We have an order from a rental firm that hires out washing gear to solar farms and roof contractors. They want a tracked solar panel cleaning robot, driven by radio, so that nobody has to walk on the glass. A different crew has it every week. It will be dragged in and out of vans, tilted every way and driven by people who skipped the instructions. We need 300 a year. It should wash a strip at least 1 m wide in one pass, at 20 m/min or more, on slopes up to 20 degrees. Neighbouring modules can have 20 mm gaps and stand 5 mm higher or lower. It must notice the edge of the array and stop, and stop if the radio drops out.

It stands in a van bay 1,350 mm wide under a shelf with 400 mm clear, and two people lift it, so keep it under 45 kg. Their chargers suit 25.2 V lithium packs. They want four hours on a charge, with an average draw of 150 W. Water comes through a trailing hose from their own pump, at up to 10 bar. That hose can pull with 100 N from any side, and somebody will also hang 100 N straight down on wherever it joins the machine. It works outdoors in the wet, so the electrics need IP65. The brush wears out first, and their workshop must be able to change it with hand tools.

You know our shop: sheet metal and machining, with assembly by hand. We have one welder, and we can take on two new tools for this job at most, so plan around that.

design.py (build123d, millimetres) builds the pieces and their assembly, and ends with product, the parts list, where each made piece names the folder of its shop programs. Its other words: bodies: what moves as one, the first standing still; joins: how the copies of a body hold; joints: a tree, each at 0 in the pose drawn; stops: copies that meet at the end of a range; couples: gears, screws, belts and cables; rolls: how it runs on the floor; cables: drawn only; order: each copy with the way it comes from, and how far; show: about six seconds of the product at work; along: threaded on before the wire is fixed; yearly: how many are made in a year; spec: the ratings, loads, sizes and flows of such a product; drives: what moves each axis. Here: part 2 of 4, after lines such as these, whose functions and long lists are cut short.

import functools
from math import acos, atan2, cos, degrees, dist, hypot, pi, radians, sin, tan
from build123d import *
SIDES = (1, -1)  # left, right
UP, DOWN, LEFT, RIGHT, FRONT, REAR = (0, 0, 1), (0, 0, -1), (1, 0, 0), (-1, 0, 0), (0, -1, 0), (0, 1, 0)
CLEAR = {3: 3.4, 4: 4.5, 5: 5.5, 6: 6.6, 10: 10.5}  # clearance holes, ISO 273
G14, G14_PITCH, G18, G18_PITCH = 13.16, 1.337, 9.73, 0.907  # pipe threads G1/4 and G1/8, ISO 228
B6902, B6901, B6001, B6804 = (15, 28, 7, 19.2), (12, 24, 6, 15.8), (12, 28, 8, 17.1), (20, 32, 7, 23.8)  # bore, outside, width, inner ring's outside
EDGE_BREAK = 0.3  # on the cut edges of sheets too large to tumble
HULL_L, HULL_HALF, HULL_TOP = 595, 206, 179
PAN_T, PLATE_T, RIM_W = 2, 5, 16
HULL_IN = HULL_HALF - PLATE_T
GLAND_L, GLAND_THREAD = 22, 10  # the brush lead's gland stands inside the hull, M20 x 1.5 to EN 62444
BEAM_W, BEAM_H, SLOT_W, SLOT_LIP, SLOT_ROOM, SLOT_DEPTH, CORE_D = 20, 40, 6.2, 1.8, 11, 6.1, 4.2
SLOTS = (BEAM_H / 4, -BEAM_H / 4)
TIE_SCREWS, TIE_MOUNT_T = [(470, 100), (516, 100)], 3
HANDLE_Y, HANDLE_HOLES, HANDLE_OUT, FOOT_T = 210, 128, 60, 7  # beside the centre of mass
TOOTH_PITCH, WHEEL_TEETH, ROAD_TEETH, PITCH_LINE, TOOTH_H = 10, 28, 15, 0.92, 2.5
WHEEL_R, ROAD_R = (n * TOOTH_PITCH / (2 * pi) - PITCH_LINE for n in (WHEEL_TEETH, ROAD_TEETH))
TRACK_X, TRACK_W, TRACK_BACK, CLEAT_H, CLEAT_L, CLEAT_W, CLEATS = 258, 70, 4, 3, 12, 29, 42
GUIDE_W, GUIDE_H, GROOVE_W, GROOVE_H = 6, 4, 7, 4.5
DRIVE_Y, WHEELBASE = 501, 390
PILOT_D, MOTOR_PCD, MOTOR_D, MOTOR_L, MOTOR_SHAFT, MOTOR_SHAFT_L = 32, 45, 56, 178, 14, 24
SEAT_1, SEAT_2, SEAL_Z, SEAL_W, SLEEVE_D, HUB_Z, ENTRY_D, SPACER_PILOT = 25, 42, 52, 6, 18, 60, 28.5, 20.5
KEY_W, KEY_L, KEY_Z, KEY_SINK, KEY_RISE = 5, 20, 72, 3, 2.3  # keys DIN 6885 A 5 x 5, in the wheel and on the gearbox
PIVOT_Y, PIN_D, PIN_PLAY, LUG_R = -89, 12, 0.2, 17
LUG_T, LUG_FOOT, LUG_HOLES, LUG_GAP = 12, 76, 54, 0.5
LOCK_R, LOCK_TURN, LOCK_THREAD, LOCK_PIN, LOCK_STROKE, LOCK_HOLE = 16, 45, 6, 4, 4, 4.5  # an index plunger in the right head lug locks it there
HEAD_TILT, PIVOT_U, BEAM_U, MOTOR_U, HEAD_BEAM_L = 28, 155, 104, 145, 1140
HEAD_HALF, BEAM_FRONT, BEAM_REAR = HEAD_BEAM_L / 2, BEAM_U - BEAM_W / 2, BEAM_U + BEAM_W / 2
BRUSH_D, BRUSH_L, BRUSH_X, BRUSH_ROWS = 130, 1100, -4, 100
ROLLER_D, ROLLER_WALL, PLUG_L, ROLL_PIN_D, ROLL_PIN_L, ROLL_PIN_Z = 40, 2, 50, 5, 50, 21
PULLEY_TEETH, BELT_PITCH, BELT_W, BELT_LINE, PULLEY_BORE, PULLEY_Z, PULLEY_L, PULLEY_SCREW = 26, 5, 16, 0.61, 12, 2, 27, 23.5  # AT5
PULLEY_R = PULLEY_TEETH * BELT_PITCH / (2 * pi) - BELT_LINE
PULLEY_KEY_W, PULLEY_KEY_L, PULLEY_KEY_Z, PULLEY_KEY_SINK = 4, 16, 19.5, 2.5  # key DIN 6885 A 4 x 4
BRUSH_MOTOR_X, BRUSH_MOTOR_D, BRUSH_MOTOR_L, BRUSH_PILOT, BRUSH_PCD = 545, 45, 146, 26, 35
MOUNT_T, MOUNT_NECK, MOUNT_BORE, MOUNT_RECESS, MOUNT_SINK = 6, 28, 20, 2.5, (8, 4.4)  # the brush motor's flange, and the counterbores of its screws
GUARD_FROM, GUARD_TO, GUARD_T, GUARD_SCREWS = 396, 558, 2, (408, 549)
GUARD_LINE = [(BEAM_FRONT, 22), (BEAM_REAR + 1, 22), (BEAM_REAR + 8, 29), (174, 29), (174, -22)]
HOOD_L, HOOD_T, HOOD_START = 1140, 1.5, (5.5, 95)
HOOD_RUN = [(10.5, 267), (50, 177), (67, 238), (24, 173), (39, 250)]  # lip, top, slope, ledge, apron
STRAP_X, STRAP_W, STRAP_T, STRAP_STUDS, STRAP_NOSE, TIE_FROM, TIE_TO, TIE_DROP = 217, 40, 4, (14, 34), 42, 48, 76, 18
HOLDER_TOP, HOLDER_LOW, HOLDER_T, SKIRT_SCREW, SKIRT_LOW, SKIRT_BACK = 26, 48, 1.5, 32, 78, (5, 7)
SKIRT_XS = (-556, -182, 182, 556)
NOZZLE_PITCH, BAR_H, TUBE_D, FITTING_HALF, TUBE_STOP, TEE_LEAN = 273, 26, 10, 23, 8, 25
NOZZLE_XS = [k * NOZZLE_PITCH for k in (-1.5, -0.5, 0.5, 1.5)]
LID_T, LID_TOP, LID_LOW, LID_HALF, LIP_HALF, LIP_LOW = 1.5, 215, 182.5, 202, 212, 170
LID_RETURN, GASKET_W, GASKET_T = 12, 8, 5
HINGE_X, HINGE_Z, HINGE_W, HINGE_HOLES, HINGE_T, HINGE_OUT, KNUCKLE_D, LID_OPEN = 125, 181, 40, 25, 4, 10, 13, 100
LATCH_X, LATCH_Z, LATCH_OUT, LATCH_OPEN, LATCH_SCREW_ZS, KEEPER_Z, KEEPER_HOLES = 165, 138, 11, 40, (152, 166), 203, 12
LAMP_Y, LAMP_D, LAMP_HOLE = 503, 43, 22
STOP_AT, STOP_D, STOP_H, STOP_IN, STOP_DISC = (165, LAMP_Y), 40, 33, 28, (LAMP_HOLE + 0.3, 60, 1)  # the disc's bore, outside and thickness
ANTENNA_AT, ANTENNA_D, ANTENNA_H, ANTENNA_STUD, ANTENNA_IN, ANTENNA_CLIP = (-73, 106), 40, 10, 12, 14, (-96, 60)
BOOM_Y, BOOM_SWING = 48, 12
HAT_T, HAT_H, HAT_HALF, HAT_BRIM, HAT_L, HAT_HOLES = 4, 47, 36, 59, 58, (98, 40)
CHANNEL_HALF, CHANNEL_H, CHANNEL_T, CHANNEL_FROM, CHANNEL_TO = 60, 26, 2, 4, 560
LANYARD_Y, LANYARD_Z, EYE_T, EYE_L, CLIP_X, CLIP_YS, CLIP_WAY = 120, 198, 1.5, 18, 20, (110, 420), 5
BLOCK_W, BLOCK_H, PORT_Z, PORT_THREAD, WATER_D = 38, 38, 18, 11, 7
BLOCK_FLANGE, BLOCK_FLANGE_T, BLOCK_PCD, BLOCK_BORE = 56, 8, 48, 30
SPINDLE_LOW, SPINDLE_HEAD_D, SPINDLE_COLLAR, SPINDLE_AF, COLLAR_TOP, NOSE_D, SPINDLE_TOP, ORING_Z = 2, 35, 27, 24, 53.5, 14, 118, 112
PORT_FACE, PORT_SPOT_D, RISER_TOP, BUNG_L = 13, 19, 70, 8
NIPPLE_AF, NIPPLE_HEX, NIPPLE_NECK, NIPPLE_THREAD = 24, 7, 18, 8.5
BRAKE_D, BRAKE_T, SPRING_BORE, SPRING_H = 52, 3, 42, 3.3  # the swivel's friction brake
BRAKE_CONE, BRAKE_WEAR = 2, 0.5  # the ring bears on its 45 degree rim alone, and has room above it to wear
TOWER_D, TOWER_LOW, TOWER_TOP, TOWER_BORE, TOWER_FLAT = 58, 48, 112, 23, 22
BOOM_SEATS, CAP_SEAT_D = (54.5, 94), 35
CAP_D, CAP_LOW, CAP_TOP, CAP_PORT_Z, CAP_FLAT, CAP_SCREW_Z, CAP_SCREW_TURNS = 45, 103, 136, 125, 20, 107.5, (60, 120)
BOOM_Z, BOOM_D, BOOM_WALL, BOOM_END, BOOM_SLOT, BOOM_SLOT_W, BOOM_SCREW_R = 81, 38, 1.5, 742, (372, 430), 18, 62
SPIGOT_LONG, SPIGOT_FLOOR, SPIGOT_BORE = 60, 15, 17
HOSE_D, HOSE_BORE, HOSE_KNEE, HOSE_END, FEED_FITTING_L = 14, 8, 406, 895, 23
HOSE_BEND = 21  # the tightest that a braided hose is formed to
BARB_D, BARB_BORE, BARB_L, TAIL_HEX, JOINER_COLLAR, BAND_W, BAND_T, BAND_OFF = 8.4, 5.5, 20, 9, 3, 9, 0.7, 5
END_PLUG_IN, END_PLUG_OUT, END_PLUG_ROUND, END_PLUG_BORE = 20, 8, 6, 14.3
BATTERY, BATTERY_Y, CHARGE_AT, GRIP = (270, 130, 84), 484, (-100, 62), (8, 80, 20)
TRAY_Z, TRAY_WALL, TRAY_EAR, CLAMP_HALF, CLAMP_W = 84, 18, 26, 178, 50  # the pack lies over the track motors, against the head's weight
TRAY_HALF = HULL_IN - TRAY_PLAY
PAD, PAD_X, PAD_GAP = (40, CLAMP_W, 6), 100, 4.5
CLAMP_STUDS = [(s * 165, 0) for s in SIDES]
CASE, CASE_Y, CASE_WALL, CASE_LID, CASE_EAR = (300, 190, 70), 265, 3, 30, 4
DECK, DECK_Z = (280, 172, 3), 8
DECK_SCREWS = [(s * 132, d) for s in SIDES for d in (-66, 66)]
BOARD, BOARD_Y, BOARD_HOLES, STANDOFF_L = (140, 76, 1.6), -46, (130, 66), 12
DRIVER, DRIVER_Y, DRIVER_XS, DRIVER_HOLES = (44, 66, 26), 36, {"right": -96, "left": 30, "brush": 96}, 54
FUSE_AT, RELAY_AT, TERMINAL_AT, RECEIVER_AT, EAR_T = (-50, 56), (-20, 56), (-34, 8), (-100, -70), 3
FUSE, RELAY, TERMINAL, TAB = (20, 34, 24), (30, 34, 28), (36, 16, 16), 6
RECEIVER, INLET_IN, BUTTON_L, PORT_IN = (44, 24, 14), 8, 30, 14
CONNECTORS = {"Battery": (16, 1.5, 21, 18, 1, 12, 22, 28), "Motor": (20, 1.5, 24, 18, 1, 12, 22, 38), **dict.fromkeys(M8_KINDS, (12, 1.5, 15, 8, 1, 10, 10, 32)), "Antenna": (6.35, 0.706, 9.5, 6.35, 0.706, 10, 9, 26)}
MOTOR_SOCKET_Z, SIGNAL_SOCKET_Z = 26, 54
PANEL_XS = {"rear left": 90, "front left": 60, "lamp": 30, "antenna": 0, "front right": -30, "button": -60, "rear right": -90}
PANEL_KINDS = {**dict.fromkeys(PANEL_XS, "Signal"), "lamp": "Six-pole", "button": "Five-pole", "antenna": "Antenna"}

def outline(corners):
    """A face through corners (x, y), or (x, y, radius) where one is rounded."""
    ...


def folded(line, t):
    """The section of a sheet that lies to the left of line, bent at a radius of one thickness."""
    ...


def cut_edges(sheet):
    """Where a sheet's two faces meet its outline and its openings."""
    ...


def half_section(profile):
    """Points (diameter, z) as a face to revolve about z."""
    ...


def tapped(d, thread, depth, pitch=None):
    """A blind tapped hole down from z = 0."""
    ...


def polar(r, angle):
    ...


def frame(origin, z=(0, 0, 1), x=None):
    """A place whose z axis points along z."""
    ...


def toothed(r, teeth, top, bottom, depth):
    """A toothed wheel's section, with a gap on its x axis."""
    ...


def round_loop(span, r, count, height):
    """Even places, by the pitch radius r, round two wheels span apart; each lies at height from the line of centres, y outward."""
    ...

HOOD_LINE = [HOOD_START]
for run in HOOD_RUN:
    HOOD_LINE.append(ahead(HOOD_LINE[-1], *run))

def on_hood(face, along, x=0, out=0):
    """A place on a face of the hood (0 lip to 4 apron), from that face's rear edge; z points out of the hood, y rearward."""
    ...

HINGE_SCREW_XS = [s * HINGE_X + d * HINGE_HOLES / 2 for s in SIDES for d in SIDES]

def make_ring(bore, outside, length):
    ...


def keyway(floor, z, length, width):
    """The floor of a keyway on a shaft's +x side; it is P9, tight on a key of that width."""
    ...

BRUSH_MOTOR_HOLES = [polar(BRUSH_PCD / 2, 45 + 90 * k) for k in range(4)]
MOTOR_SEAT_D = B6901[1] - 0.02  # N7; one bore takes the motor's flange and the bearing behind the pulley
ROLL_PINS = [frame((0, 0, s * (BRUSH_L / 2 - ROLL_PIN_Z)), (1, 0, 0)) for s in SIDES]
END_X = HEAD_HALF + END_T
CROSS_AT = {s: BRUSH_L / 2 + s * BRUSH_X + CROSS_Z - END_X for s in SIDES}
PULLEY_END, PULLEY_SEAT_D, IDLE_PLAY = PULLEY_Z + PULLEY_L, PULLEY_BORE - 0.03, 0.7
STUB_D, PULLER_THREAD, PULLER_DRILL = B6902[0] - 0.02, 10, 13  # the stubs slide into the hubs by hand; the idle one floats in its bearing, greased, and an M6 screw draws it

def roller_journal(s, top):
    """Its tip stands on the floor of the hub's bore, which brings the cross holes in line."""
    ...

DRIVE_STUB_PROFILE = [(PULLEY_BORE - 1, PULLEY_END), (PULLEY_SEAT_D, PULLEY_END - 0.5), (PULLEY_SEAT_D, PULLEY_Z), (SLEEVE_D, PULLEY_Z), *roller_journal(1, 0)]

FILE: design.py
IDLE_STUB_PROFILE = [(SLEEVE_D - 1, IDLE_PLAY + 3), (SLEEVE_D, IDLE_PLAY + 2.5), *roller_journal(-1, IDLE_PLAY)]


def pulley_keyway(z=0):
    return keyway(PULLEY_BORE / 2 - PULLEY_KEY_SINK, z + PULLEY_KEY_Z, PULLEY_KEY_L, PULLEY_KEY_W)


def make_roller_shaft(profile, cross):
    """The hub's cross screw draws it tight against the bore."""
    with BuildPart() as part:
        revolve(half_section([(0, profile[0][1]), *profile, (0, profile[-1][1])]), Axis.Z)
        with Locations(frame((0, 0, cross), (1, 0, 0))):
            Hole(2.5)
    return part.part


def make_roller_drive_shaft():
    with BuildPart() as part:
        add(make_roller_shaft(DRIVE_STUB_PROFILE, CROSS_AT[1]))
        extrude(pulley_keyway(), PULLEY_BORE, mode=Mode.SUBTRACT)
    return part.part


def make_roller_idle_shaft():
    with BuildPart() as part:
        add(make_roller_shaft(IDLE_STUB_PROFILE, CROSS_AT[-1]))
        with Locations((0, 0, IDLE_STUB_PROFILE[0][1])):
            add(tapped(6, PULLER_THREAD, PULLER_DRILL), mode=Mode.SUBTRACT)
    return part.part


MOUNT_L, MOUNT_END, MOUNT_SPIGOT_D = HEAD_HALF - BRUSH_MOTOR_X, END_X - B6901[2] - BRUSH_MOTOR_X, MOTOR_SEAT_D - 0.04
MOUNT_PROFILE = [(B6901[1] - 1, MOUNT_END), (MOUNT_SPIGOT_D, MOUNT_END - 0.5), (MOUNT_SPIGOT_D, MOUNT_L), (MOUNT_NECK, MOUNT_L), (MOUNT_NECK, MOUNT_T), (BRUSH_MOTOR_D, MOUNT_T), (BRUSH_MOTOR_D, 0)]
MOUNT_INSIDE = [(BRUSH_PILOT + 1, 0), (BRUSH_PILOT, 0.5), (BRUSH_PILOT, MOUNT_RECESS), (MOUNT_BORE, MOUNT_RECESS), (MOUNT_BORE, MOUNT_END)]


def make_motor_flange():
    """Centres the brush's gearbox on the bearing in the end plate; the gearbox seats on z = 0."""
    with BuildPart() as part:
        revolve(half_section(MOUNT_PROFILE + MOUNT_INSIDE), Axis.Z)
        with Locations(*BRUSH_MOTOR_HOLES):
            Hole(CLEAR[4] / 2)
    return part.part


def make_motor_cover():
    with BuildPart() as part:
        extrude(Plane.YZ * folded(GUARD_LINE[::-1], GUARD_T), GUARD_TO - GUARD_FROM)
        with Locations(*[(x - GUARD_FROM, BEAM_U, BEAM_H / 2) for x in GUARD_SCREWS]):
            Hole(CLEAR[5] / 2, GUARD_T)
    return part.part


HOOD_STUDS = [(s * STRAP_X, along) for s in SIDES for along in STRAP_STUDS]
LEDGE_MIDDLE = HOOD_RUN[3][0] / 2


def make_hood(deburred=True):
    with BuildPart() as part:
        extrude(Plane.YZ * folded(HOOD_LINE, HOOD_T), HOOD_L / 2, both=True)
        if deburred:
            chamfer(cut_edges(part.part), EDGE_BREAK)
        with Locations(*[on_hood(1, along, x) for x, along in HOOD_STUDS]):
            Hole(2.5, 2 * HOOD_T)  # clinch studs M5
        with Locations(*[on_hood(3, LEDGE_MIDDLE, x) for x in NOZZLE_XS]):
            Hole(5, 2 * HOOD_T)
        with Locations(*[on_hood(4, SKIRT_SCREW, x) for x in SKIRT_XS]):
            Hole(CLEAR[4] / 2, 2 * HOOD_T)
    return part.part


STRAP = on_hood(1, 0, out=-HOOD_T)


def make_hood_bracket(deburred=True):
    """Two straps and the bar between them; the hood lies on z = 0."""
    head = STRAP.inverse() * Rot(HEAD_TILT, 0, 0)
    low, high = ((head * Pos(0, BEAM_REAR + STRAP_T, s * BEAM_H / 2)).position for s in (-1, 1))
    corner = low + (high - low) * (low.Z / (low.Z - high.Z))
    inner, bend = STRAP_X - STRAP_W / 2, 2 * STRAP_T
    with BuildPart() as part:
        for s in SIDES:
            extrude(Plane.YZ.offset(s * STRAP_X) * folded([(low.Y, low.Z), (corner.Y, 0), (-STRAP_NOSE, 0)], STRAP_T), STRAP_W / 2, both=True)
        extrude(Plane.YZ * folded([(TIE_TO, 0), (TIE_FROM, 0), (TIE_FROM, -TIE_DROP)], STRAP_T), inner - STRAP_T, both=True)
        with Locations((0, TIE_TO, 0)):
            Box(2 * inner, TIE_TO - TIE_FROM - bend - 2, STRAP_T, align=(Align.CENTER, Align.MAX, Align.MAX))
        if deburred:
            chamfer(cut_edges(part.part), EDGE_BREAK)
        with Locations(*[(x, -along) for x, along in HOOD_STUDS], *[head * frame((s * STRAP_X, BEAM_REAR, h), (0, 1, 0)) for s in SIDES for h in SLOTS]):
            Hole(CLEAR[5] / 2, STRAP_T + 1)
    return part.part


def holder_section():
    """The h profile that is sold for strip brushes; x runs down the hood's apron, y out of it."""
    w, h = SKIRT_BACK
    t, root = HOLDER_T, HOLDER_LOW - h
    return outline([(HOLDER_TOP, 0), (root - t, 0), (root - t, -w - t, 0.8), (HOLDER_LOW, -w - t, 0.5), (HOLDER_LOW, -w, 0.5), (root, -w), (root, 0), (HOLDER_LOW, 0, 0.5), (HOLDER_LOW, t, 0.5), (HOLDER_TOP, t, 0.5)])


def make_skirt_holder():
    with BuildPart() as part:
        extrude(holder_section(), HOOD_L / 2, both=True)
        with Locations(*[frame((SKIRT_SCREW, 0, x), (0, 1, 0)) for x in SKIRT_XS]):
            Hole(CLEAR[4] / 2, HOLDER_T)
    return part.part


# ---------------------------------------------------------------- lid and boom

HAT_SCREWS = [(a * HAT_HOLES[0] / 2, b * HAT_HOLES[1] / 2) for a in SIDES for b in SIDES]
BLOCK_SCREWS = [polar(BLOCK_PCD / 2, 45 * (k + 0.5)) for k in range(8)]  # under the housing
KEEPER_XS = [s * LATCH_X + d * KEEPER_HOLES / 2 for s in SIDES for d in SIDES]


def make_lid(deburred=True):
    """Its top is z = 0."""
    low, bend, wing, end_half = LID_LOW - LID_TOP, 2 * LID_T, -2 * LID_T - 2, LID_HALF - LID_T - 0.25
    side = [(LIP_HALF, LIP_LOW - LID_TOP), (LIP_HALF, low + LID_T), (LID_HALF, low + LID_T), (LID_HALF, 0)]
    with BuildPart() as part:
        extrude(Plane.XZ * folded(side + [(-x, z) for x, z in side[::-1]], LID_T), -HULL_L)
        with Locations((0, 0, 0), (0, HULL_L, 0)):
            Box(2 * LIP_HALF, 2 * bend, 2 * bend + 4, mode=Mode.SUBTRACT)  # corner reliefs: welded shut and dressed before coating, drawn open
        extrude(Plane.YZ * folded([(HULL_L, wing), (HULL_L, 0), (0, 0), (0, wing)], LID_T), LID_HALF - bend, both=True)
        for end in ([(0, wing), (0, low), (LID_RETURN, low)], [(HULL_L - LID_RETURN, low), (HULL_L, low), (HULL_L, wing)]):
            extrude(Plane.YZ * folded(end, LID_T), end_half, both=True)
        if deburred:
            seams = [edge for edge in part.edges() if abs(abs(edge.center().X) - end_half) < 0.01 and LID_T / 2 < edge.center().Y < HULL_L - LID_T / 2 and edge.center().Z > low + LID_T / 2 + 0.2]
            chamfer([edge for edge in cut_edges(part.part) if edge.center().Z < wing - LID_T and edge not in seams], EDGE_BREAK)  # not in the reliefs, or inside the corners
        with Locations(*[(x, BOOM_Y + y) for x, y in HAT_SCREWS]):
            Hole(CLEAR[5] / 2, LID_T)
        with Locations((0, LAMP_Y), STOP_AT):
            Hole(LAMP_HOLE / 2 + 0.15, LID_T)
        with Locations(ANTENNA_AT):
            Hole(ANTENNA_STUD / 2 + 0.15, LID_T)
        with Locations(*[frame((x, 0, HINGE_Z + HINGE_HOLES / 2 - LID_TOP), (0, 1, 0)) for x in HINGE_SCREW_XS], *[frame((x, HULL_L, KEEPER_Z - LID_TOP), (0, 1, 0)) for x in KEEPER_XS]):
            Hole(CLEAR[4] / 2, LID_T)
    return part.part


def make_boom_foot():
    side = [(HAT_BRIM, HAT_T), (HAT_HALF, HAT_T), (HAT_HALF, HAT_H)]
    with BuildPart() as part:
        extrude(Plane.XZ * folded(side + [(-x, z) for x, z in side[::-1]], HAT_T), HAT_L / 2, both=True)
        Hole(SPINDLE_COLLAR / 2 + 0.5)
        with Locations(*[(*p, HAT_H) for p in BLOCK_SCREWS]):
            CounterSinkHole(CLEAR[4] / 2, 4.5, HAT_T, 90)
        with Locations(*HAT_SCREWS):
            Hole(CLEAR[5] / 2)
    return part.part


CHANNEL_TOP = LID_TOP - LID_T


def make_backing_channel():
    """Lies under the lid and carries the boom's moment to the lid's ends; its top is z = 0."""
    line = [(CHANNEL_HALF, -CHANNEL_H), (CHANNEL_HALF, 0), (-CHANNEL_HALF, 0), (-CHANNEL_HALF, -CHANNEL_H)]
    with BuildPart() as part:
        extrude(Plane.XZ.offset(-CHANNEL_TO) * folded(line, CHANNEL_T), CHANNEL_TO - CHANNEL_FROM)
        with Locations(*[(x, BOOM_Y + y) for x, y in HAT_SCREWS], *[frame((s * CHANNEL_HALF, LANYARD_Y, LANYARD_Z - CHANNEL_TOP), (s, 0, 0)) for s in SIDES]):
            Hole(CLEAR[5] / 2, CHANNEL_T)
        with Locations((0, LAMP_Y)):
            Hole(LAMP_HOLE / 2 + 0.75, CHANNEL_T)
    return part.part


BLOCK_TOP = HAT_H - HAT_T
BLOCK_LOW = BLOCK_TOP - BLOCK_H


def block_outline():
    return outline([(a * BLOCK_W / 2, b * BLOCK_W / 2) for a, b in ((-1, -1), (1, -1), (1, 1), (-1, 1))])


def make_water_block():
    """The spindle's socket. Its flange spreads the boom's moment to the foot's walls; the water stays in the spindle. Its top is z = 0."""
    with BuildPart() as part:
        Box(BLOCK_FLANGE, BLOCK_FLANGE, BLOCK_FLANGE_T, align=(Align.CENTER, Align.CENTER, Align.MAX))
        extrude(block_outline(), -BLOCK_H)
        with Locations(frame((0, 0, -BLOCK_H), (0, 0, -1))):
            CounterSinkHole(BLOCK_BORE / 2, BLOCK_BORE / 2 + 0.5, counter_sink_angle=90)
        with Locations(*BLOCK_SCREWS):
            Hole(2)
        with Locations(frame((0, -BLOCK_W / 2, PORT_Z - BLOCK_TOP), (0, -1, 0))):
            Hole(PORT_SPOT_D / 2, BLOCK_W / 2)
    return part.part


CLIP_T, SPINDLE_CLIP, SPINDLE_CLIP_D, SPINDLE_CLIP_W = 1.2, BOOM_SEATS[1] + B6804[2] + 0.05, 19, 1.3  # circlip DIN 471 20
NOSE_GROOVE_D, ORING_GROOVE_W, NOSE_FOOT = 11, 2.7, 105  # O-ring 11 x 2
SPINDLE_D, SPINDLE_SHOULDER_D, SHANK_D = B6804[0] - 0.02, 23, BLOCK_BORE + 0.04  # the standing inner rings slide on; the shank is pressed in
RISER_D = round(G18 - G18_PITCH, 1)


def groove(d, floor, middle, width):
    """A groove's corners, from the top down."""
    return [(d, middle + width / 2), (floor, middle + width / 2), (floor, middle - width / 2), (d, middle - width / 2)]


SPINDLE_PROFILE = [(NOSE_D - 1.2, SPINDLE_TOP), (NOSE_D - 0.05, SPINDLE_TOP - 1.5), *groove(NOSE_D - 0.05, NOSE_GROOVE_D, ORING_Z, ORING_GROOVE_W), (NOSE_D - 0.05, NOSE_FOOT),
                   (B6804[0] - 1, NOSE_FOOT), (SPINDLE_D, NOSE_FOOT - 0.5), *groove(SPINDLE_D, SPINDLE_CLIP_D, SPINDLE_CLIP + SPINDLE_CLIP_W / 2, SPINDLE_CLIP_W), (SPINDLE_D, BOOM_SEATS[0]),
                   (SPINDLE_SHOULDER_D, BOOM_SEATS[0]), (SPINDLE_SHOULDER_D, COLLAR_TOP), (SPINDLE_COLLAR, COLLAR_TOP), (SPINDLE_COLLAR, BLOCK_TOP - 0.5),
                   (BLOCK_BORE - 1, BLOCK_TOP - 0.5), (SHANK_D, BLOCK_TOP - 2), (SHANK_D, BLOCK_LOW), (SPINDLE_HEAD_D, BLOCK_LOW), (SPINDLE_HEAD_D, SPINDLE_LOW)]


def make_boom_spindle():
    """Its port looks toward -y; the flats on its collar hold the friction ring."""
    with BuildPart() as part:
        revolve(half_section([(WATER_D, SPINDLE_TOP), *SPINDLE_PROFILE, (WATER_D, SPINDLE_LOW)]), Axis.Z)
        with Locations(frame((0, 0, SPINDLE_LOW), (0, 0, -1))):
            add(tapped(G18, BUNG_L + 0.5, RISER_TOP - SPINDLE_LOW, G18_PITCH), mode=Mode.SUBTRACT)
        with Locations(frame((0, -BLOCK_BORE, PORT_Z), (0, -1, 0))):
            Hole(PORT_SPOT_D / 2, BLOCK_BORE - PORT_FACE)
        with Locations(frame((0, -PORT_FACE, PORT_Z), (0, -1, 0))):
            add(tapped(G14, PORT_THREAD, PORT_FACE + 1, G14_PITCH), mode=Mode.SUBTRACT)
        with Locations(*[(s * (SPINDLE_AF + SPINDLE_COLLAR) / 2, 0, HAT_H) for s in SIDES]):
            Box(SPINDLE_COLLAR, SPINDLE_COLLAR, SPINDLE_COLLAR, align=(Align.CENTER, Align.CENTER, Align.MIN), mode=Mode.SUBTRACT)
    return part.part


NIPPLE_HEX_LOW, NIPPLE_RELIEF_D = BLOCK_W / 2 - PORT_FACE + 0.5, 11.4
NIPPLE_TOP = NIPPLE_HEX_LOW + NIPPLE_HEX
NIPPLE_PROFILE = [(G14 - 2, -NIPPLE_THREAD), (G14, 1 - NIPPLE_THREAD), (G14, -2), (NIPPLE_RELIEF_D, -2), (NIPPLE_RELIEF_D, 0), (NIPPLE_NECK, 0), (NIPPLE_NECK, NIPPLE_HEX_LOW),
                  (NIPPLE_AF + 4, NIPPLE_HEX_LOW), (NIPPLE_AF + 4, NIPPLE_TOP - 1.2), (NIPPLE_AF - 0.2, NIPPLE_TOP)]
NIPPLE_TAP, NIPPLE_DRILL = 9.5, 12


def make_feed_nipple():
    """Set with pipe sealant. It leads the water out through the block, and pins the spindle in it; z = 0 lies on the spindle."""
    core = round(G14 - G14_PITCH, 1)
    port = [(G14, NIPPLE_TOP), (G14, NIPPLE_TOP - NIPPLE_TAP), (core, NIPPLE_TOP - NIPPLE_TAP), (core, NIPPLE_TOP - NIPPLE_DRILL), (WATER_D, NIPPLE_TOP - NIPPLE_DRILL), (WATER_D, -NIPPLE_THREAD)]
    with BuildPart() as part:
        revolve(half_section(NIPPLE_PROFILE + port), Axis.Z)
        with BuildSketch():
            RegularPolygon(NIPPLE_AF / 2, 6, major_radius=False)
        extrude(amount=NIPPLE_TOP, both=True, mode=Mode.INTERSECT)
    return part.part


def brake_bore():
    with BuildSketch() as bore:
        Circle(SPINDLE_COLLAR / 2 + 0.3)
        Rectangle(SPINDLE_AF + 0.2, BRAKE_D, mode=Mode.INTERSECT)
        fillet(vertices(), 3)
    return bore.sketch


def make_friction_ring():
    """A wave spring presses its rim into the housing's cone, which keeps the boom up while the lid is open."""
    with BuildPart() as part:
        with BuildSketch():
            Circle(BRAKE_D / 2)
            add(brake_bore(), mode=Mode.SUBTRACT)
        extrude(amount=BRAKE_T)
        chamfer(faces().sort_by(Axis.Z)[-1].outer_wire().edges(), BRAKE_CONE)
    return part.part


TOWER_PROFILE = [(TOWER_D - 2, TOWER_TOP), (TOWER_D, TOWER_TOP - 1), (TOWER_D, TOWER_LOW + 0.5), (TOWER_D - 1, TOWER_LOW)]
LOWER_SHOULDER, RELIEF_D = BOOM_SEATS[0] + B6804[2], 29
TOWER_SEAT_D = B6804[1] - 0.02  # N7
BRAKE_FACE, BRAKE_ROOM, CONE_TOP_D = HAT_H + SPRING_H + BRAKE_T + BRAKE_WEAR, BRAKE_D + 0.6, BRAKE_D - 2 * (BRAKE_CONE + BRAKE_WEAR)
TOWER_INSIDE = [(BRAKE_ROOM + 1, TOWER_LOW), (BRAKE_ROOM, TOWER_LOW + 0.5), (BRAKE_ROOM, BRAKE_FACE - (BRAKE_ROOM - CONE_TOP_D) / 2), (CONE_TOP_D, BRAKE_FACE), (B6804[1] + 1, BRAKE_FACE), (TOWER_SEAT_D, BRAKE_FACE + 0.5),
                (TOWER_SEAT_D, LOWER_SHOULDER), (RELIEF_D, LOWER_SHOULDER), (RELIEF_D, LOWER_SHOULDER + 1), (TOWER_BORE, LOWER_SHOULDER + 1),
                (TOWER_BORE, BOOM_SEATS[1] - 1), (RELIEF_D, BOOM_SEATS[1] - 1), (RELIEF_D, BOOM_SEATS[1]), (TOWER_SEAT_D, BOOM_SEATS[1]), (TOWER_SEAT_D, CAP_LOW - 1.5), (B6804[1] + 1, CAP_LOW - 1),
                (CAP_SEAT_D, CAP_LOW - 1), (CAP_SEAT_D, TOWER_TOP - 0.5), (CAP_SEAT_D + 1, TOWER_TOP)]
CAP_SCREWS = [frame((*polar(TOWER_D / 2, a), CAP_SCREW_Z), (*polar(1, a), 0), (0, 0, 1)) for a in CAP_SCREW_TURNS]
BOOM_SEAT_D = BOOM_D + 0.6


def make_boom_housing():
    """The boom points along +y."""
    with BuildPart() as part:
        revolve(half_section(TOWER_PROFILE + TOWER_INSIDE), Axis.Z)
        with Locations(frame((0, TOWER_D / 2, BOOM_Z), (0, 1, 0))):
            CounterBoreHole(5, BOOM_SEAT_D / 2, TOWER_D / 2 - TOWER_FLAT, TOWER_D / 2)
        with Locations(*CAP_SCREWS):
            Hole(2, TOWER_D / 2)
    return part.part


CAP_SPIGOT_D, CAP_GROOVE_D, CAP_GROOVE_W, CAP_ROOF, CAP_SPOT_D = CAP_SEAT_D - 0.06, 32.5, 4.4, 132, 20
CAP_PROFILE = [(CAP_SEAT_D - 1, CAP_LOW), (CAP_SPIGOT_D, CAP_LOW + 0.5), *groove(CAP_SPIGOT_D, CAP_GROOVE_D, CAP_SCREW_Z, CAP_GROOVE_W)[::-1],
               (CAP_SPIGOT_D, TOWER_TOP), (CAP_D, TOWER_TOP), (CAP_D, CAP_TOP - 0.6), (CAP_D - 1.2, CAP_TOP)]
CAP_INSIDE = [(NOSE_D + 0.05, CAP_ROOF), (NOSE_D + 0.05, NOSE_FOOT + 2.5), (NOSE_D + 1.2, NOSE_FOOT + 1), (B6804[0] + 2, NOSE_FOOT + 1), (B6804[0] + 2, CAP_LOW)]


def make_swivel_cap():
    with BuildPart() as part:
        revolve(half_section([*CAP_PROFILE, (0, CAP_TOP), (0, CAP_ROOF), *CAP_INSIDE]), Axis.Z)
        with Locations(frame((0, CAP_D / 2, CAP_PORT_Z), (0, 1, 0))):
            Hole(CAP_SPOT_D / 2, CAP_D / 2 - CAP_FLAT)
        with Locations(frame((0, CAP_FLAT, CAP_PORT_Z), (0, 1, 0))):
            add(tapped(G14, PORT_THREAD, CAP_FLAT - 3, G14_PITCH), mode=Mode.SUBTRACT)
    return part.part


SPIGOT_D, BOOM_SCREW_AT = BOOM_D - 2 * BOOM_WALL - 0.25, BOOM_SCREW_R - TOWER_FLAT
SPIGOT_PROFILE = [(SPIGOT_D - 2, SPIGOT_LONG), (SPIGOT_D, SPIGOT_LONG - 1), (SPIGOT_D, 0)]


def make_boom_spigot():
    with BuildPart() as part:
        revolve(half_section([*SPIGOT_PROFILE, (CLEAR[10], 0), (CLEAR[10], SPIGOT_FLOOR), (SPIGOT_BORE, SPIGOT_FLOOR), (SPIGOT_BORE, SPIGOT_LONG)]), Axis.Z)
        with Locations(frame((-BOOM_D / 2, 0, BOOM_SCREW_AT), (-1, 0, 0))):
            Hole(2.5, BOOM_D / 2)
    return part.part


def hose_slot():
    with BuildSketch(Plane.YZ) as slot:
        with Locations((0, sum(BOOM_SLOT) / 2 - TOWER_FLAT)):
            SlotOverall(BOOM_SLOT[1] - BOOM_SLOT[0], BOOM_SLOT_W, rotation=90)
    return slot.sketch


BOOM_L = BOOM_END - TOWER_FLAT
BOOM_SCREWS = [frame((-BOOM_D / 2, 0, z), (-1, 0, 0)) for z in (BOOM_SCREW_AT, BOOM_L - END_PLUG_IN / 2)]  # for spigot and plug, underneath


def make_boom_tube():
    """The hose's slot is on +x."""
    with BuildPart() as part:
        with BuildSketch():
            Circle(BOOM_D / 2)
            Circle(BOOM_D / 2 - BOOM_WALL, mode=Mode.SUBTRACT)
        extrude(amount=BOOM_L)
        extrude(hose_slot(), BOOM_D, mode=Mode.SUBTRACT)
        with Locations(*BOOM_SCREWS):
            Hole(CLEAR[5] / 2, BOOM_D / 2)
    return part.part


END_PLUG_PROFILE = [(SPIGOT_D - 2, -END_PLUG_IN), (SPIGOT_D, 1 - END_PLUG_IN), (SPIGOT_D, 0), (BOOM_D, 0), (BOOM_D, END_PLUG_OUT, END_PLUG_ROUND)]
END_PLUG_INSIDE = [(END_PLUG_BORE + 3, END_PLUG_OUT), (END_PLUG_BORE, END_PLUG_OUT - 3), (END_PLUG_BORE, -END_PLUG_IN)]


def make_boom_plug():
    """Screwed into the tube. The tail hose's clamp bears on its inner face, so that the boom takes the hose's pull."""
    with BuildPart() as part:
        revolve(half_section(END_PLUG_PROFILE + END_PLUG_INSIDE), Axis.Z)
        with Locations(frame((-BOOM_D / 2, 0, -END_PLUG_IN / 2), (-1, 0, 0))):
            Hole(2.5, BOOM_D / 2)
    return part.part


# ---------------------------------------------------------------- battery and electrics

def make_battery_tray():
    """A shelf between the side plates; its underside is z = 0."""
    half, short = BATTERY[1] / 2 + 2 * PAN_T, 2 * PAN_T + 2
    with BuildPart() as part:
        extrude(Plane.YZ * folded([(-half, TRAY_WALL), (-half, 0), (half, 0), (half, TRAY_WALL)], PAN_T), TRAY_HALF - short, both=True)
        extrude(Plane.XZ * folded([(-TRAY_HALF, TRAY_EAR), (-TRAY_HALF, 0), (TRAY_HALF, 0), (TRAY_HALF, TRAY_EAR)], PAN_T), half - short, both=True)
        with Locations(*CLAMP_STUDS):
            Hole(2.5)  # clinch studs M5
        with Locations(*[frame((0, y - BATTERY_Y, z - TRAY_Z), (1, 0, 0)) for y, z in TIE_SCREWS]):
            Hole(CLEAR[5] / 2)
    return part.part


def make_battery_clamp():
    half = BATTERY[0] / 2 + PAN_T + 1
    side = [(CLAMP_HALF, PAN_T), (half, PAN_T), (half, BATTERY[2] + PAD_GAP + PAN_T)]
    with BuildPart() as part:
        extrude(Plane.XZ * folded(side + [(-x, z) for x, z in side[::-1]], PAN_T), CLAMP_W / 2, both=True)
        with Locations(*CLAMP_STUDS):
            Hole(CLEAR[6] / 2)
    return part.part


BOARD_SCREWS = [(a * BOARD_HOLES[0] / 2, b * BOARD_HOLES[1] / 2) for a in SIDES for b in SIDES]
DRIVER_EARS, FUSE_EARS, RELAY_EARS = [(s * DRIVER_HOLES / 2, 0) for s in SIDES], [(0, -FUSE[1] / 2 - TAB)], [(0, -RELAY[1] / 2 - TAB)]
TERMINAL_EARS = [(s * (TERMINAL[0] / 2 + TAB), 0) for s in SIDES]
DECK_TAPS = [(x + a, y + b) for (x, y), ears in [*(((x, DRIVER_Y), DRIVER_EARS) for x in DRIVER_XS.values()), (FUSE_AT, FUSE_EARS), (RELAY_AT, RELAY_EARS), (TERMINAL_AT, TERMINAL_EARS)] for a, b in ears]


def make_mounting_plate():
    with BuildPart() as part:
        with BuildSketch():
            Rectangle(*DECK[:2])
            chamfer(vertices(), 12)
            with Locations(*DECK_SCREWS):
                Circle(CLEAR[4] / 2, mode=Mode.SUBTRACT)
            with Locations(*DECK_TAPS):
                Circle(2.7, mode=Mode.SUBTRACT)  # clinch nuts M4
            with Locations(*[(x, BOARD_Y + y) for x, y in BOARD_SCREWS]):
                Circle(2.1, mode=Mode.SUBTRACT)  # clinch standoffs M3
        extrude(amount=DECK[2])
    return part.part


def make_controller_board():
    with BuildPart() as part:
        with BuildSketch():
            Rectangle(*BOARD[:2])
            with Locations(*BOARD_SCREWS):
                Circle(1.6, mode=Mode.SUBTRACT)
        extrude(amount=BOARD[2])
    return part.part


# ---------------------------------------------------------------- bought parts

ON = (Align.CENTER, Align.CENTER, Align.MIN)
UNDER = (Align.CENTER, Align.CENTER, Align.MAX)
HEADS = {"ISO4762": {4: (7, 4, 3), 5: (8.5, 5, 4), 10: (16, 10, 8)}, "ISO7380": {3: (5.7, 1.65, 2), 4: (7.6, 2.2, 2.5), 5: (9.5, 2.75, 3), 6: (10.5, 3.3, 4)}, "ISO10642": {4: (9, 2.48, 2.5)}}  # across, high, key


def hexagon(af, z=0):
    return Plane.XY.offset(z) * outline([polar(af / 2 / cos(pi / 6), 60 * k) for k in range(6)])


def make_turned(profile, hexagons=()):
    """A round part through points (diameter, z), with hexagons (across flats, from, to, bore)."""
    with BuildPart() as part:
        revolve(half_section(profile), Axis.Z)
        for af, low, high, bore in hexagons:
            extrude(hexagon(af, low) - Plane.XY.offset(low) * Face(Wire.make_circle(bore / 2)), high - low, dir=(0, 0, 1))
    return part.part


def make_screw(standard, d, length):
    across, high, key = HEADS[standard][d]
    head = {"ISO4762": [(d, 0), (across, 0), (across, high - 0.4), (across - 0.8, high), (0, high)],
            "ISO7380": [(d, 0), (across, 0), (across, 0.15 * high), (0.8 * across, 0.65 * high), (0.5 * across, high), (0, high)],
            "ISO10642": [(d, -high), (across, 0), (0, 0)]}[standard]
    with BuildPart() as part:
        revolve(half_section([(0, -length), (d, -length), *head]), Axis.Z)
        extrude(hexagon(key, head[-1][1]), -0.55 * high, mode=Mode.SUBTRACT)
    return part.part


def make_set_screw(d, length):
    with BuildPart() as part:
        Cylinder(d / 2, length, align=UNDER)
        extrude(hexagon(d / 2), -2, mode=Mode.SUBTRACT)
    return part.part


def make_stud():
    return make_turned([(0, 0), (5, 0), (5, 15), (0, 15)])


def make_nut(d, af, high, collar=0):
    with BuildPart() as part:
        extrude(hexagon(af), high)
        Cylinder(0.46 * af, high + collar, align=ON)
        Hole(d / 2)
    return part.part


def make_wing_nut():
    with BuildPart() as part:
        Cone(5, 4, 6.5, align=ON)
        wing = [(4, 2.3), (9.5, 6), (12.5, 11.5), (8.5, 13), (3.5, 6.5)]
        extrude(Plane.XZ * outline(wing + [(-x, z) for x, z in wing[::-1]]), 1, both=True)
        Hole(2.5)
    return part.part


NUT_TOP, NUT_LOW = -0.6, -5.1


def make_slot_nut():
    """The profile's face is z = 0, and the slot runs along x; its sprung ball keeps it where it is put."""
    half = [(2.9, NUT_TOP), (2.9, -SLOT_LIP), (5, -SLOT_LIP), (5, -3.4), (3.3, NUT_LOW)]
    with BuildPart() as part:
        extrude(Plane.YZ * outline(half + [(-y, z) for y, z in half[::-1]]), 5, both=True)
        with Locations((3.8, 0, -SLOT_DEPTH)):
            Cone(0.4, 1, SLOT_DEPTH + NUT_LOW, align=ON)
        Hole(2.5)
    return part.part


def make_inner_ring(bearing):
    return make_ring(bearing[0], bearing[3], bearing[2])


def make_outer_ring(bearing):
    return make_ring(bearing[3] + 0.5, bearing[1], bearing[2])

def make_circlip(bore, outside, t):
    with BuildPart() as part:
        add(make_ring(bore, outside, t))
        Box(outside, 4, 2 * t + 1, align=(Align.MIN, Align.CENTER, Align.CENTER), mode=Mode.SUBTRACT)
    return part.part


def make_key(width, length):
    with BuildPart() as part:
        with BuildSketch():
            SlotOverall(length, width)
        extrude(amount=width)
    return part.part


def make_oring(bore):
    with BuildPart() as part:
        Torus(bore / 2 + 1, 1)
    return part.part


def make_lanyard_eye():
    """The rope leaves along x."""
    with BuildPart() as part:
        with BuildSketch():
            Circle(5)
            Rectangle(10, 3, align=(Align.MIN, Align.CENTER))
            Circle(2.65, mode=Mode.SUBTRACT)
        extrude(amount=EYE_T)
        with Locations((EYE_L - 5, 0, 2.2)):
            Cylinder(2.1, 10, rotation=(0, 90, 0))
    return part.part


def make_cable_clip():
    """Stuck on at z = 0; the cable runs along y."""
    with BuildPart() as part:
        Box(20, 20, 2, align=ON)
        Box(9, 10, CLIP_WAY + 3.5, align=ON)
        with Locations(frame((0, 0, CLIP_WAY), (0, 1, 0))):
            Hole(2)
    return part.part


def make_ring_clip():
    """Its leg lies along z in the pin's cross hole; the pin runs along x."""
    r = PIN_D / 2 + 0.7
    with BuildPart() as part:
        Cylinder(1.1, 2 * PIN_D - 2)
        with Locations(Location((0, 0, PIN_D + 11), (0, 90, 0))):
            Torus(12, 0.8)
        extrude(Plane.YZ * outline([(0, 10.5), (r + 0.7, 5, 3), (r + 0.7, -4, 3), (3.8, -10), (2.8, -9), (r - 0.7, -3.5, 3), (r - 0.7, 4.3, 3), (0, 8.8)]), 0.7, both=True)
    return part.part


def make_end_cap():
    with BuildPart() as part:
        with BuildSketch():
            RectangleRounded(BEAM_W, BEAM_H, 2)
        extrude(amount=3)
        with Locations((0, SLOTS[0])):
            Cylinder(CORE_D / 2 + 0.04, 7, align=UNDER)
        with Locations((0, SLOTS[1])):
            Box(CORE_D - 0.2, 1.5, 7, align=UNDER)
    return part.part


def make_tie_mount():
    """Its saddle is toward -x."""
    with BuildPart() as part:
        with Locations((-5, 0, 0)):
            Box(22, 10, TIE_MOUNT_T, align=ON)
        with Locations((-12, 0, 0)):
            Box(8, 10, 7, align=ON)
        with Locations((-12, 0, 4.2)):
            Box(10, 5, 2, mode=Mode.SUBTRACT)
        Hole(CLEAR[5] / 2)
    return part.part


def make_handle():
    """Stands on z = 0, its screws along x."""
    foot, knee = HANDLE_HOLES / 2, 40
    with BuildPart() as part:
        extrude(Plane.XZ * outline([(foot + 13, -9), (knee + 2, HANDLE_OUT, 24), (-knee - 2, HANDLE_OUT, 24), (-foot - 13, -9), (-foot + 7, -9), (-knee + 8, HANDLE_OUT - 17, 10), (knee - 8, HANDLE_OUT - 17, 10), (foot - 7, -9)]), 10, both=True)
        fillet([e for e in part.edges() if abs(e.center().Y) > 9.9 and e.center().Z > 0], 7)
        split(bisect_by=Plane.XY)
        with Locations(*[(s * foot, 0, HANDLE_OUT) for s in SIDES]):
            CounterBoreHole(CLEAR[5] / 2, 4.75, HANDLE_OUT - FOOT_T)
    return part.part


def stadium(span, r):
    return outline([(a * (span / 2 + r), b * r, r) for a, b in ((-1, -1), (1, -1), (1, 1), (-1, 1))])


def make_toothed_loop(span, r, back, width, teeth, pitch_r, tooth):
    """A toothed belt round two wheels of radius r, span apart along x; tooth is (root, tip, height)."""
    root, tip, height = tooth
    flank = [(root / 2, 0), (tip / 2, -height), (-tip / 2, -height), (-root / 2, 0)]
    inside = Wire.make_polygon([(place * Pos(*p)).position for place in round_loop(span, pitch_r, teeth, r + 0.05) for p in flank])
    with BuildPart() as part:
        extrude(Pos(0, 0, -width / 2) * Face(stadium(span, r + back).outer_wire(), [inside]), width, dir=(0, 0, 1))
    return part.part


TRACK_TEETH = 2 * WHEELBASE // TOOTH_PITCH + WHEEL_TEETH


def make_track():
    with BuildPart() as part:
        add(make_toothed_loop(WHEELBASE, WHEEL_R, TRACK_BACK, TRACK_W, TRACK_TEETH, WHEEL_R + PITCH_LINE, (5.3, 3.4, TOOTH_H)))
        extrude(Pos(0, 0, -GUIDE_W / 2) * (stadium(WHEELBASE, WHEEL_R + 1) - stadium(WHEELBASE, WHEEL_R - GUIDE_H)), GUIDE_W, clean=False)
        cleat = Solid.extrude(outline([(-CLEAT_L / 2 - 1, -1), (CLEAT_L / 2 + 1, -1), (CLEAT_L / 2, CLEAT_H), (-CLEAT_L / 2, CLEAT_H)]), (0, 0, CLEAT_W))
        rows = (-TRACK_W / 2, TRACK_W / 2 - CLEAT_W)
        add([place * Pos(0, 0, z) * cleat for place in round_loop(WHEELBASE, WHEEL_R + PITCH_LINE, CLEATS, WHEEL_R + TRACK_BACK) for z in rows])
    return part.part


def make_brush_belt():
    return make_toothed_loop(MOTOR_U, PULLEY_R, 1.5, BELT_W, 2 * MOTOR_U // BELT_PITCH + PULLEY_TEETH, PULLEY_R + BELT_LINE, (3.5, 2.5, 1.2))


PULLEY_KEYWAY_R = PULLEY_BORE / 2 + 1.8


def make_pulley():
    with BuildPart() as part:
        extrude(toothed(PULLEY_R, PULLEY_TEETH, 3.9, 2.8, 1.3), BELT_W + 4)
        with Locations((0, 0, 0), (0, 0, BELT_W + 3)):
            Cylinder(PULLEY_R + 3, 1, align=ON)
        Cylinder(13, PULLEY_L, align=ON)
        Hole(PULLEY_BORE / 2)
        Box(PULLEY_KEYWAY_R, PULLEY_KEY_W + 0.02, PULLEY_L, align=(Align.MIN, Align.CENTER, Align.MIN), mode=Mode.SUBTRACT)
        with Locations(frame((13, 0, PULLEY_SCREW), (1, 0, 0))):
            Hole(2.5, 13)
    return part.part


CARRIER_D, CARRIER_T = 22, 6.8  # the planet carrier on a gearbox's output shaft


def make_gearmotor(d, length, pilot, shaft, holes, thread):
    """Gearbox, motor and end cap behind the mounting face, z = 0."""
    with BuildPart() as part:
        revolve(half_section([(CARRIER_D + 1, -10), (CARRIER_D + 1, -3), (shaft + 0.2, -3), (shaft + 0.2, 2), (pilot, 2), (pilot, 0), (d, 0), (d, -0.38 * length), (d - 3, -0.38 * length), (d - 3, 32 - length), (d, 32 - length), (d, -length), (0, -length), (0, -10)]), Axis.Z)
        with Locations(*holes):
            Hole(thread / 2, 12)
    return part.part


def make_motor_output(d, length):
    """A gearbox's shaft."""
    with BuildPart() as part:
        with Locations((0, 0, -9.9)):
            Cylinder(CARRIER_D / 2, CARRIER_T, align=ON)
            Cylinder(d / 2 - 0.01, length + 9.9, align=ON)
    return part.part


def make_track_motor_output():
    with BuildPart() as part:
        add(make_motor_output(MOTOR_SHAFT, MOTOR_SHAFT_L))
        extrude(keyway(0, MOTOR_SHAFT_L - 1.5 - KEY_L / 2, KEY_L, KEY_W), MOTOR_SHAFT / 2 + KEY_W - KEY_SINK)
    return part.part


def make_brush_motor_output():
    with BuildPart() as part:
        add(make_motor_output(PULLEY_BORE, END_X + PULLEY_END - BRUSH_MOTOR_X))
        extrude(pulley_keyway(END_X - BRUSH_MOTOR_X), PULLEY_BORE, mode=Mode.SUBTRACT)
    return part.part


def make_roller_brush():
    """Rows of nylon bristles on a sleeve; the spring pins pass through it."""
    step = BRUSH_L / BRUSH_ROWS
    rows = [(BRUSH_D - 1.6 * (k % 2), k * step / 2 - BRUSH_L / 2) for k in range(2 * BRUSH_ROWS + 1)]
    with BuildPart() as part:
        revolve(half_section([(ROLLER_D, -BRUSH_L / 2), *rows, (ROLLER_D, BRUSH_L / 2)]), Axis.Z)
        with Locations(*ROLL_PINS):
            Hole(ROLL_PIN_D / 2)
    return part.part


def make_skirt():
    w, h = SKIRT_BACK
    with BuildPart() as part:
        extrude(outline([(HOLDER_LOW - h, 0), (HOLDER_LOW - h, -w), (HOLDER_LOW, -w), (HOLDER_LOW, 1 - w), (SKIRT_LOW, 0.5 - w), (SKIRT_LOW, -0.5), (HOLDER_LOW, -1), (HOLDER_LOW, 0)]), HOOD_L / 2, both=True)
    return part.part


STUD_HEX, STUD_THREAD, STUD_NECK = 10, 8, 8


def make_push_fitting(ways, neck):
    """A push-in fitting for 10 mm tube with a socket along each way; with a neck it swivels on a threaded stud below."""
    with BuildPart() as part:
        Sphere(7.5, rotation=(30, 20, 10))
        places = [frame((0, 0, 0), way) for way in ways]
        with Locations(*places):
            add(make_turned([(0, 1), (14, 1), (14, 11), (18, 11.5), (18, FITTING_HALF - 3), (14, FITTING_HALF - 3), (14, FITTING_HALF - 1.5), (17, FITTING_HALF - 1.5), (17, FITTING_HALF), (0, FITTING_HALF)]))
        if neck:
            Cylinder(6.2, BAR_H - STUD_HEX, align=UNDER)
            Cylinder(2.5, BAR_H, align=UNDER, mode=Mode.SUBTRACT)
            with Locations((0, 0, STUD_HEX - BAR_H)):
                Hole(STUD_NECK / 2, STUD_NECK)
        Sphere(4.5, rotation=(30, 20, 10), mode=Mode.SUBTRACT)
        with Locations(*places):
            add(make_turned([(0, 1), (WATER_D, 1), (WATER_D, TUBE_STOP), (TUBE_D, TUBE_STOP), (TUBE_D, FITTING_HALF), (0, FITTING_HALF)]), mode=Mode.SUBTRACT)
    return part.part


def make_fitting_stud():
    return make_turned([(5, -STUD_THREAD), (G18, -STUD_THREAD), (G18, STUD_HEX), (STUD_NECK, STUD_HEX), (STUD_NECK, STUD_HEX + STUD_NECK - 1), (5, STUD_HEX + STUD_NECK - 1)], [(14, 0, STUD_HEX, 7)])


def make_nozzle():
    return make_turned([(G18, 0), (13, 0), (13, -12), (10, -14), (8, -19), (1.4, -19), (1.4, -16), (6, -14), (6, -9), (G18, -9)], [(14, -11, 0, 11)])


def make_feed_fitting():
    """G1/4 male, push-in; the tube ends 2 above the seat."""
    return make_turned([(WATER_D, -8), (G14, -8), (G14, 0), (16.5, 0), (16.5, FEED_FITTING_L - 3), (TUBE_D + 4, FEED_FITTING_L - 3), (TUBE_D + 4, FEED_FITTING_L), (TUBE_D, FEED_FITTING_L), (TUBE_D, 2), (WATER_D, 2)],
                       [(17, 0, 15, 15)])


def barb(start, sign=1):
    """A hose barb's outside from its root; its ridges are drawn as one."""
    return [(BARB_D, start), (BARB_D, start + sign * (BARB_L - 3)), (HOSE_BORE - 0.6, start + sign * BARB_L), (BARB_BORE, start + sign * BARB_L)]


def make_hose_tail():
    return make_turned([(BARB_BORE, -8), (G14, -8), (G14, 0), (16.5, 0), (16.5, TAIL_HEX), *barb(TAIL_HEX)], [(17, 0, TAIL_HEX, 15)])


def make_hose_joiner():
    return make_turned([*barb(0, -1)[::-1], (12, 0), (12, JOINER_COLLAR), *barb(JOINER_COLLAR)])


def make_hose_clamp():
    """Its pinched ear is toward -x."""
    with BuildPart() as part:
        with BuildSketch():
            Circle(HOSE_D / 2 + BAND_T)
            with Locations((-HOSE_D / 2 - BAND_T, 0)):
                RectangleRounded(5, 6, 1)
            Circle(HOSE_D / 2 - 0.3, mode=Mode.SUBTRACT)
        extrude(amount=BAND_W)
    return part.part


HOSE_START, TAIL_CLAMP = CAP_FLAT + TAIL_HEX, BOOM_END - END_PLUG_IN - BAND_W
TAIL_START = TAIL_CLAMP - BAND_OFF
JOINER_AT = TAIL_START - JOINER_COLLAR


def make_hose():
    with BuildPart() as part:
        with BuildLine(Plane.YZ) as path:
            FilletPolyline((HOSE_START, CAP_PORT_Z), (HOSE_KNEE, CAP_PORT_Z), (HOSE_KNEE, BOOM_Z), (JOINER_AT, BOOM_Z), radius=HOSE_BEND)
        with BuildSketch(Plane((0, HOSE_START, CAP_PORT_Z), z_dir=(0, 1, 0))):
            Circle(HOSE_D / 2)
            Circle(HOSE_BORE / 2, mode=Mode.SUBTRACT)
        sweep(path=path.line)
    return part.part


def make_plunger_body():
    return make_turned([(LOCK_PIN + 0.05, -LUG_T), (LOCK_THREAD, -LUG_T), (LOCK_THREAD, 8), (LOCK_PIN + 0.05, 8)], [(7, 0, 8, 5)])


def make_plunger_pin():
    knob = 8 + LOCK_STROKE
    return make_turned([(0, -LUG_T), (LOCK_PIN - 1, -LUG_T), (LOCK_PIN, 0.5 - LUG_T), (LOCK_PIN, knob), (8, knob), (8, knob + 5), (12, knob + 7), (12, knob + 11, 1.5), (0, knob + 11)])


def make_grommet(hole, cable):
    """Slit to its rim, so that it goes on behind the plug; drawn closed."""
    return make_turned([(cable, 1.5), (hole + 4, 1.5), (hole + 4, 0), (hole, 0), (hole, -PLATE_T), (hole + 1.4, -PLATE_T), (hole, -PLATE_T - 1.5), (cable, -PLATE_T - 1.5)])


def make_gland():
    """Seats on z = 0; its cap is drawn tight on the brush's lead."""
    cap = [(20, 7), (23, 7), (23, GLAND_L, 5), (7, GLAND_L), (7, 12)]
    return make_turned([(13, -GLAND_THREAD), (20, -GLAND_THREAD), *cap, (13, 12)], [(24, 0, 4, 19), (24, 7, 15, 19)])


def make_gasket():
    with BuildPart() as part:
        with BuildSketch():
            Rectangle(HULL_HALF + HULL_IN + GASKET_W, HULL_L - 2 * (LID_RETURN - GASKET_W))
            Rectangle(HULL_HALF + HULL_IN - GASKET_W, HULL_L - 2 * LID_RETURN, mode=Mode.SUBTRACT)
        extrude(amount=GASKET_T)
    return part.part


def make_hinge_leaf(s):
    """The upper (1) or lower (-1) leaf; the pin is the x axis, the wall y = HINGE_OUT."""
    knuckles = [(0, 16)] if s > 0 else [(d * 14.1, 11.8) for d in SIDES]
    with BuildPart() as part:
        with Locations((0, HINGE_OUT, s * (HINGE_W / 2 + 3.5) / 2)):
            Box(HINGE_W, HINGE_T, HINGE_W / 2 - 3.5, align=(Align.CENTER, Align.MAX, Align.CENTER))
        for x, length in knuckles:
            with Locations((x, 0, 0)):
                Cylinder(KNUCKLE_D / 2, length, rotation=(0, 90, 0))
            with Locations((x, 0, s * 3.5)):
                Box(length, HINGE_OUT - 0.5, 5, align=(Align.CENTER, Align.MIN, Align.CENTER))
        if s > 0:
            with Locations(Rot(-LID_OPEN, 0, 0) * Pos(0, HINGE_OUT - HINGE_T, 0)):
                Box(16, 3.5, 8, align=(Align.CENTER, Align.MAX, Align.MAX))  # the stop
        Cylinder(2.05 if s > 0 else 2, HINGE_W, rotation=(0, 90, 0), mode=Mode.SUBTRACT if s > 0 else Mode.ADD)
        with Locations(*[frame((d * HINGE_HOLES / 2, HINGE_OUT - HINGE_T, s * HINGE_HOLES / 2), (0, -1, 0)) for d in SIDES]):
            CounterSinkHole(CLEAR[4] / 2, 4.5, HINGE_T, 90)
    return part.part


HOOK_Z, HOOK_Y = 56, 4.5


def make_latch_base():
    """The wall is y = 0, and the pivot at z = 0."""
    with BuildPart() as part:
        extrude(Plane.XZ * outline([(-12, -12, 3), (12, -12, 3), (12, 36, 3), (-12, 36, 3)]), -2)
        for s in SIDES:
            extrude(Plane.YZ.offset(s * 10.7) * outline([(1, -7), (LATCH_OUT + 4, -4, 3), (LATCH_OUT + 4, 4, 3), (1, 20)]), 1.3, both=True)
        with Locations((0, LATCH_OUT, 0)):
            Cylinder(1.5, 22, rotation=(0, 90, 0))
        with Locations(*[frame((0, 0, z - LATCH_Z), (0, 1, 0)) for z in LATCH_SCREW_ZS]):
            Hole(CLEAR[4] / 2, 2)
    return part.part


def make_latch_lever():
    """The lever and the loop that swings on it are drawn as one."""
    tail = (LATCH_OUT - 2 - 3 * cos(radians(LATCH_OPEN))) / sin(radians(LATCH_OPEN))
    with BuildPart() as part:
        extrude(Plane.YZ * outline([(LATCH_OUT - 3, -tail), (LATCH_OUT + 2, -tail, 2), (LATCH_OUT + 5, 24, 8), (LATCH_OUT + 1, 34, 2), (LATCH_OUT - 3, 34)]), 9, both=True)
        for s in SIDES:
            extrude(Plane.YZ.offset(s * 7.5) * outline([(LATCH_OUT - 3, 30), (LATCH_OUT, 30), (HOOK_Y + 1.4, HOOK_Z), (HOOK_Y - 1.4, HOOK_Z)]), 1.4, both=True)
        with Locations((0, HOOK_Y, HOOK_Z)):
            Cylinder(1.5, 18, rotation=(0, 90, 0))
        with Locations((0, LATCH_OUT, 0)):
            Cylinder(1.55, 22, rotation=(0, 90, 0), mode=Mode.SUBTRACT)
        with Locations(*[frame((0, 0, z - LATCH_Z), (0, 1, 0)) for z in LATCH_SCREW_ZS]):
            Hole(4.2)
    return part.part


def make_latch_keeper():
    with BuildPart() as part:
        extrude(Plane.XZ * outline([(-11, HOOK_Z - 8, 2), (11, HOOK_Z - 8, 2), (11, HOOK_Z + 15, 2), (-11, HOOK_Z + 15, 2)]), -2)
        extrude(Plane.YZ * outline([(1, HOOK_Z - 8), (HOOK_Y + 10, HOOK_Z - 7), (HOOK_Y + 10, HOOK_Z - 5.5), (HOOK_Y + 0.5, HOOK_Z - 1.5), (1, HOOK_Z - 1.5)]), 5, both=True)
        with Locations(*[frame((s * KEEPER_HOLES / 2, 0, KEEPER_Z - LATCH_Z), (0, 1, 0)) for s in SIDES]):
            Hole(CLEAR[4] / 2, 2)
    return part.part


def make_block(size, ears=(), ear_t=EAR_T):
    """A potted or cased unit standing on z = 0, with ears for M4 screws."""
    with BuildPart() as part:
        with BuildSketch():
            RectangleRounded(*size[:2], min(size) / 10)
        extrude(amount=size[2])
        for x, y in ears:
            with BuildSketch():
                SlotCenterPoint((0, 0), (x, y), 10) if len(ears) > 1 else SlotCenterPoint((x / 2, y / 2), (x, y), 10)
            extrude(amount=ear_t)
        if ears:
            with Locations(*ears):
                Hole(CLEAR[4] / 2)
    return part.part


def make_socket(kind):
    mount, _, af, nose, _, reach, _, _ = CONNECTORS[kind]
    return make_turned([(0, -INLET_IN), (mount, -INLET_IN), (mount, 1), (nose, 1), (nose, reach), (0, reach)], [(af, 0, 3, min(mount, nose) - 1)])


def make_plug(kind):
    """Its ring screws onto the socket."""
    _, _, _, nose, _, reach, ring, end = CONNECTORS[kind]
    return make_turned([(0, reach), (nose, reach), (nose, 5), (ring, 5), (ring, reach + 4), (0.8 * ring, reach + 4), (0.7 * ring, end), (0, end)])


CHARGE_INLET = frame((CHARGE_AT[0], -BATTERY[1] / 2, CHARGE_AT[1]), FRONT)


def make_battery():
    """A sealed pack with a grip in each end, and its charge inlet on the front."""
    nose, _, reach = CONNECTORS["Battery"][3:6]
    with BuildPart() as part:
        add(make_block(BATTERY))
        with Locations(*[(s * BATTERY[0] / 2, 0, BATTERY[2] - GRIP[2]) for s in SIDES]):
            Box(2 * GRIP[0], *GRIP[1:], mode=Mode.SUBTRACT)
        with Locations(CHARGE_INLET):
            Cylinder(nose / 2, reach, align=ON)
    return part.part


# Sockets on the box: power at the rear, signals at the front
BOX_SOCKETS = {"Battery": [frame((FUSE_AT[0], CASE[1] / 2, SIGNAL_SOCKET_Z), REAR)], "Motor": [frame((x, CASE[1] / 2, MOTOR_SOCKET_Z), REAR) for x in DRIVER_XS.values()]}
for lead, x in PANEL_XS.items():
    BOX_SOCKETS.setdefault(PANEL_KINDS[lead], []).append(frame((x, -CASE[1] / 2, SIGNAL_SOCKET_Z), FRONT))
CASE_SCREW_SEAT = 6
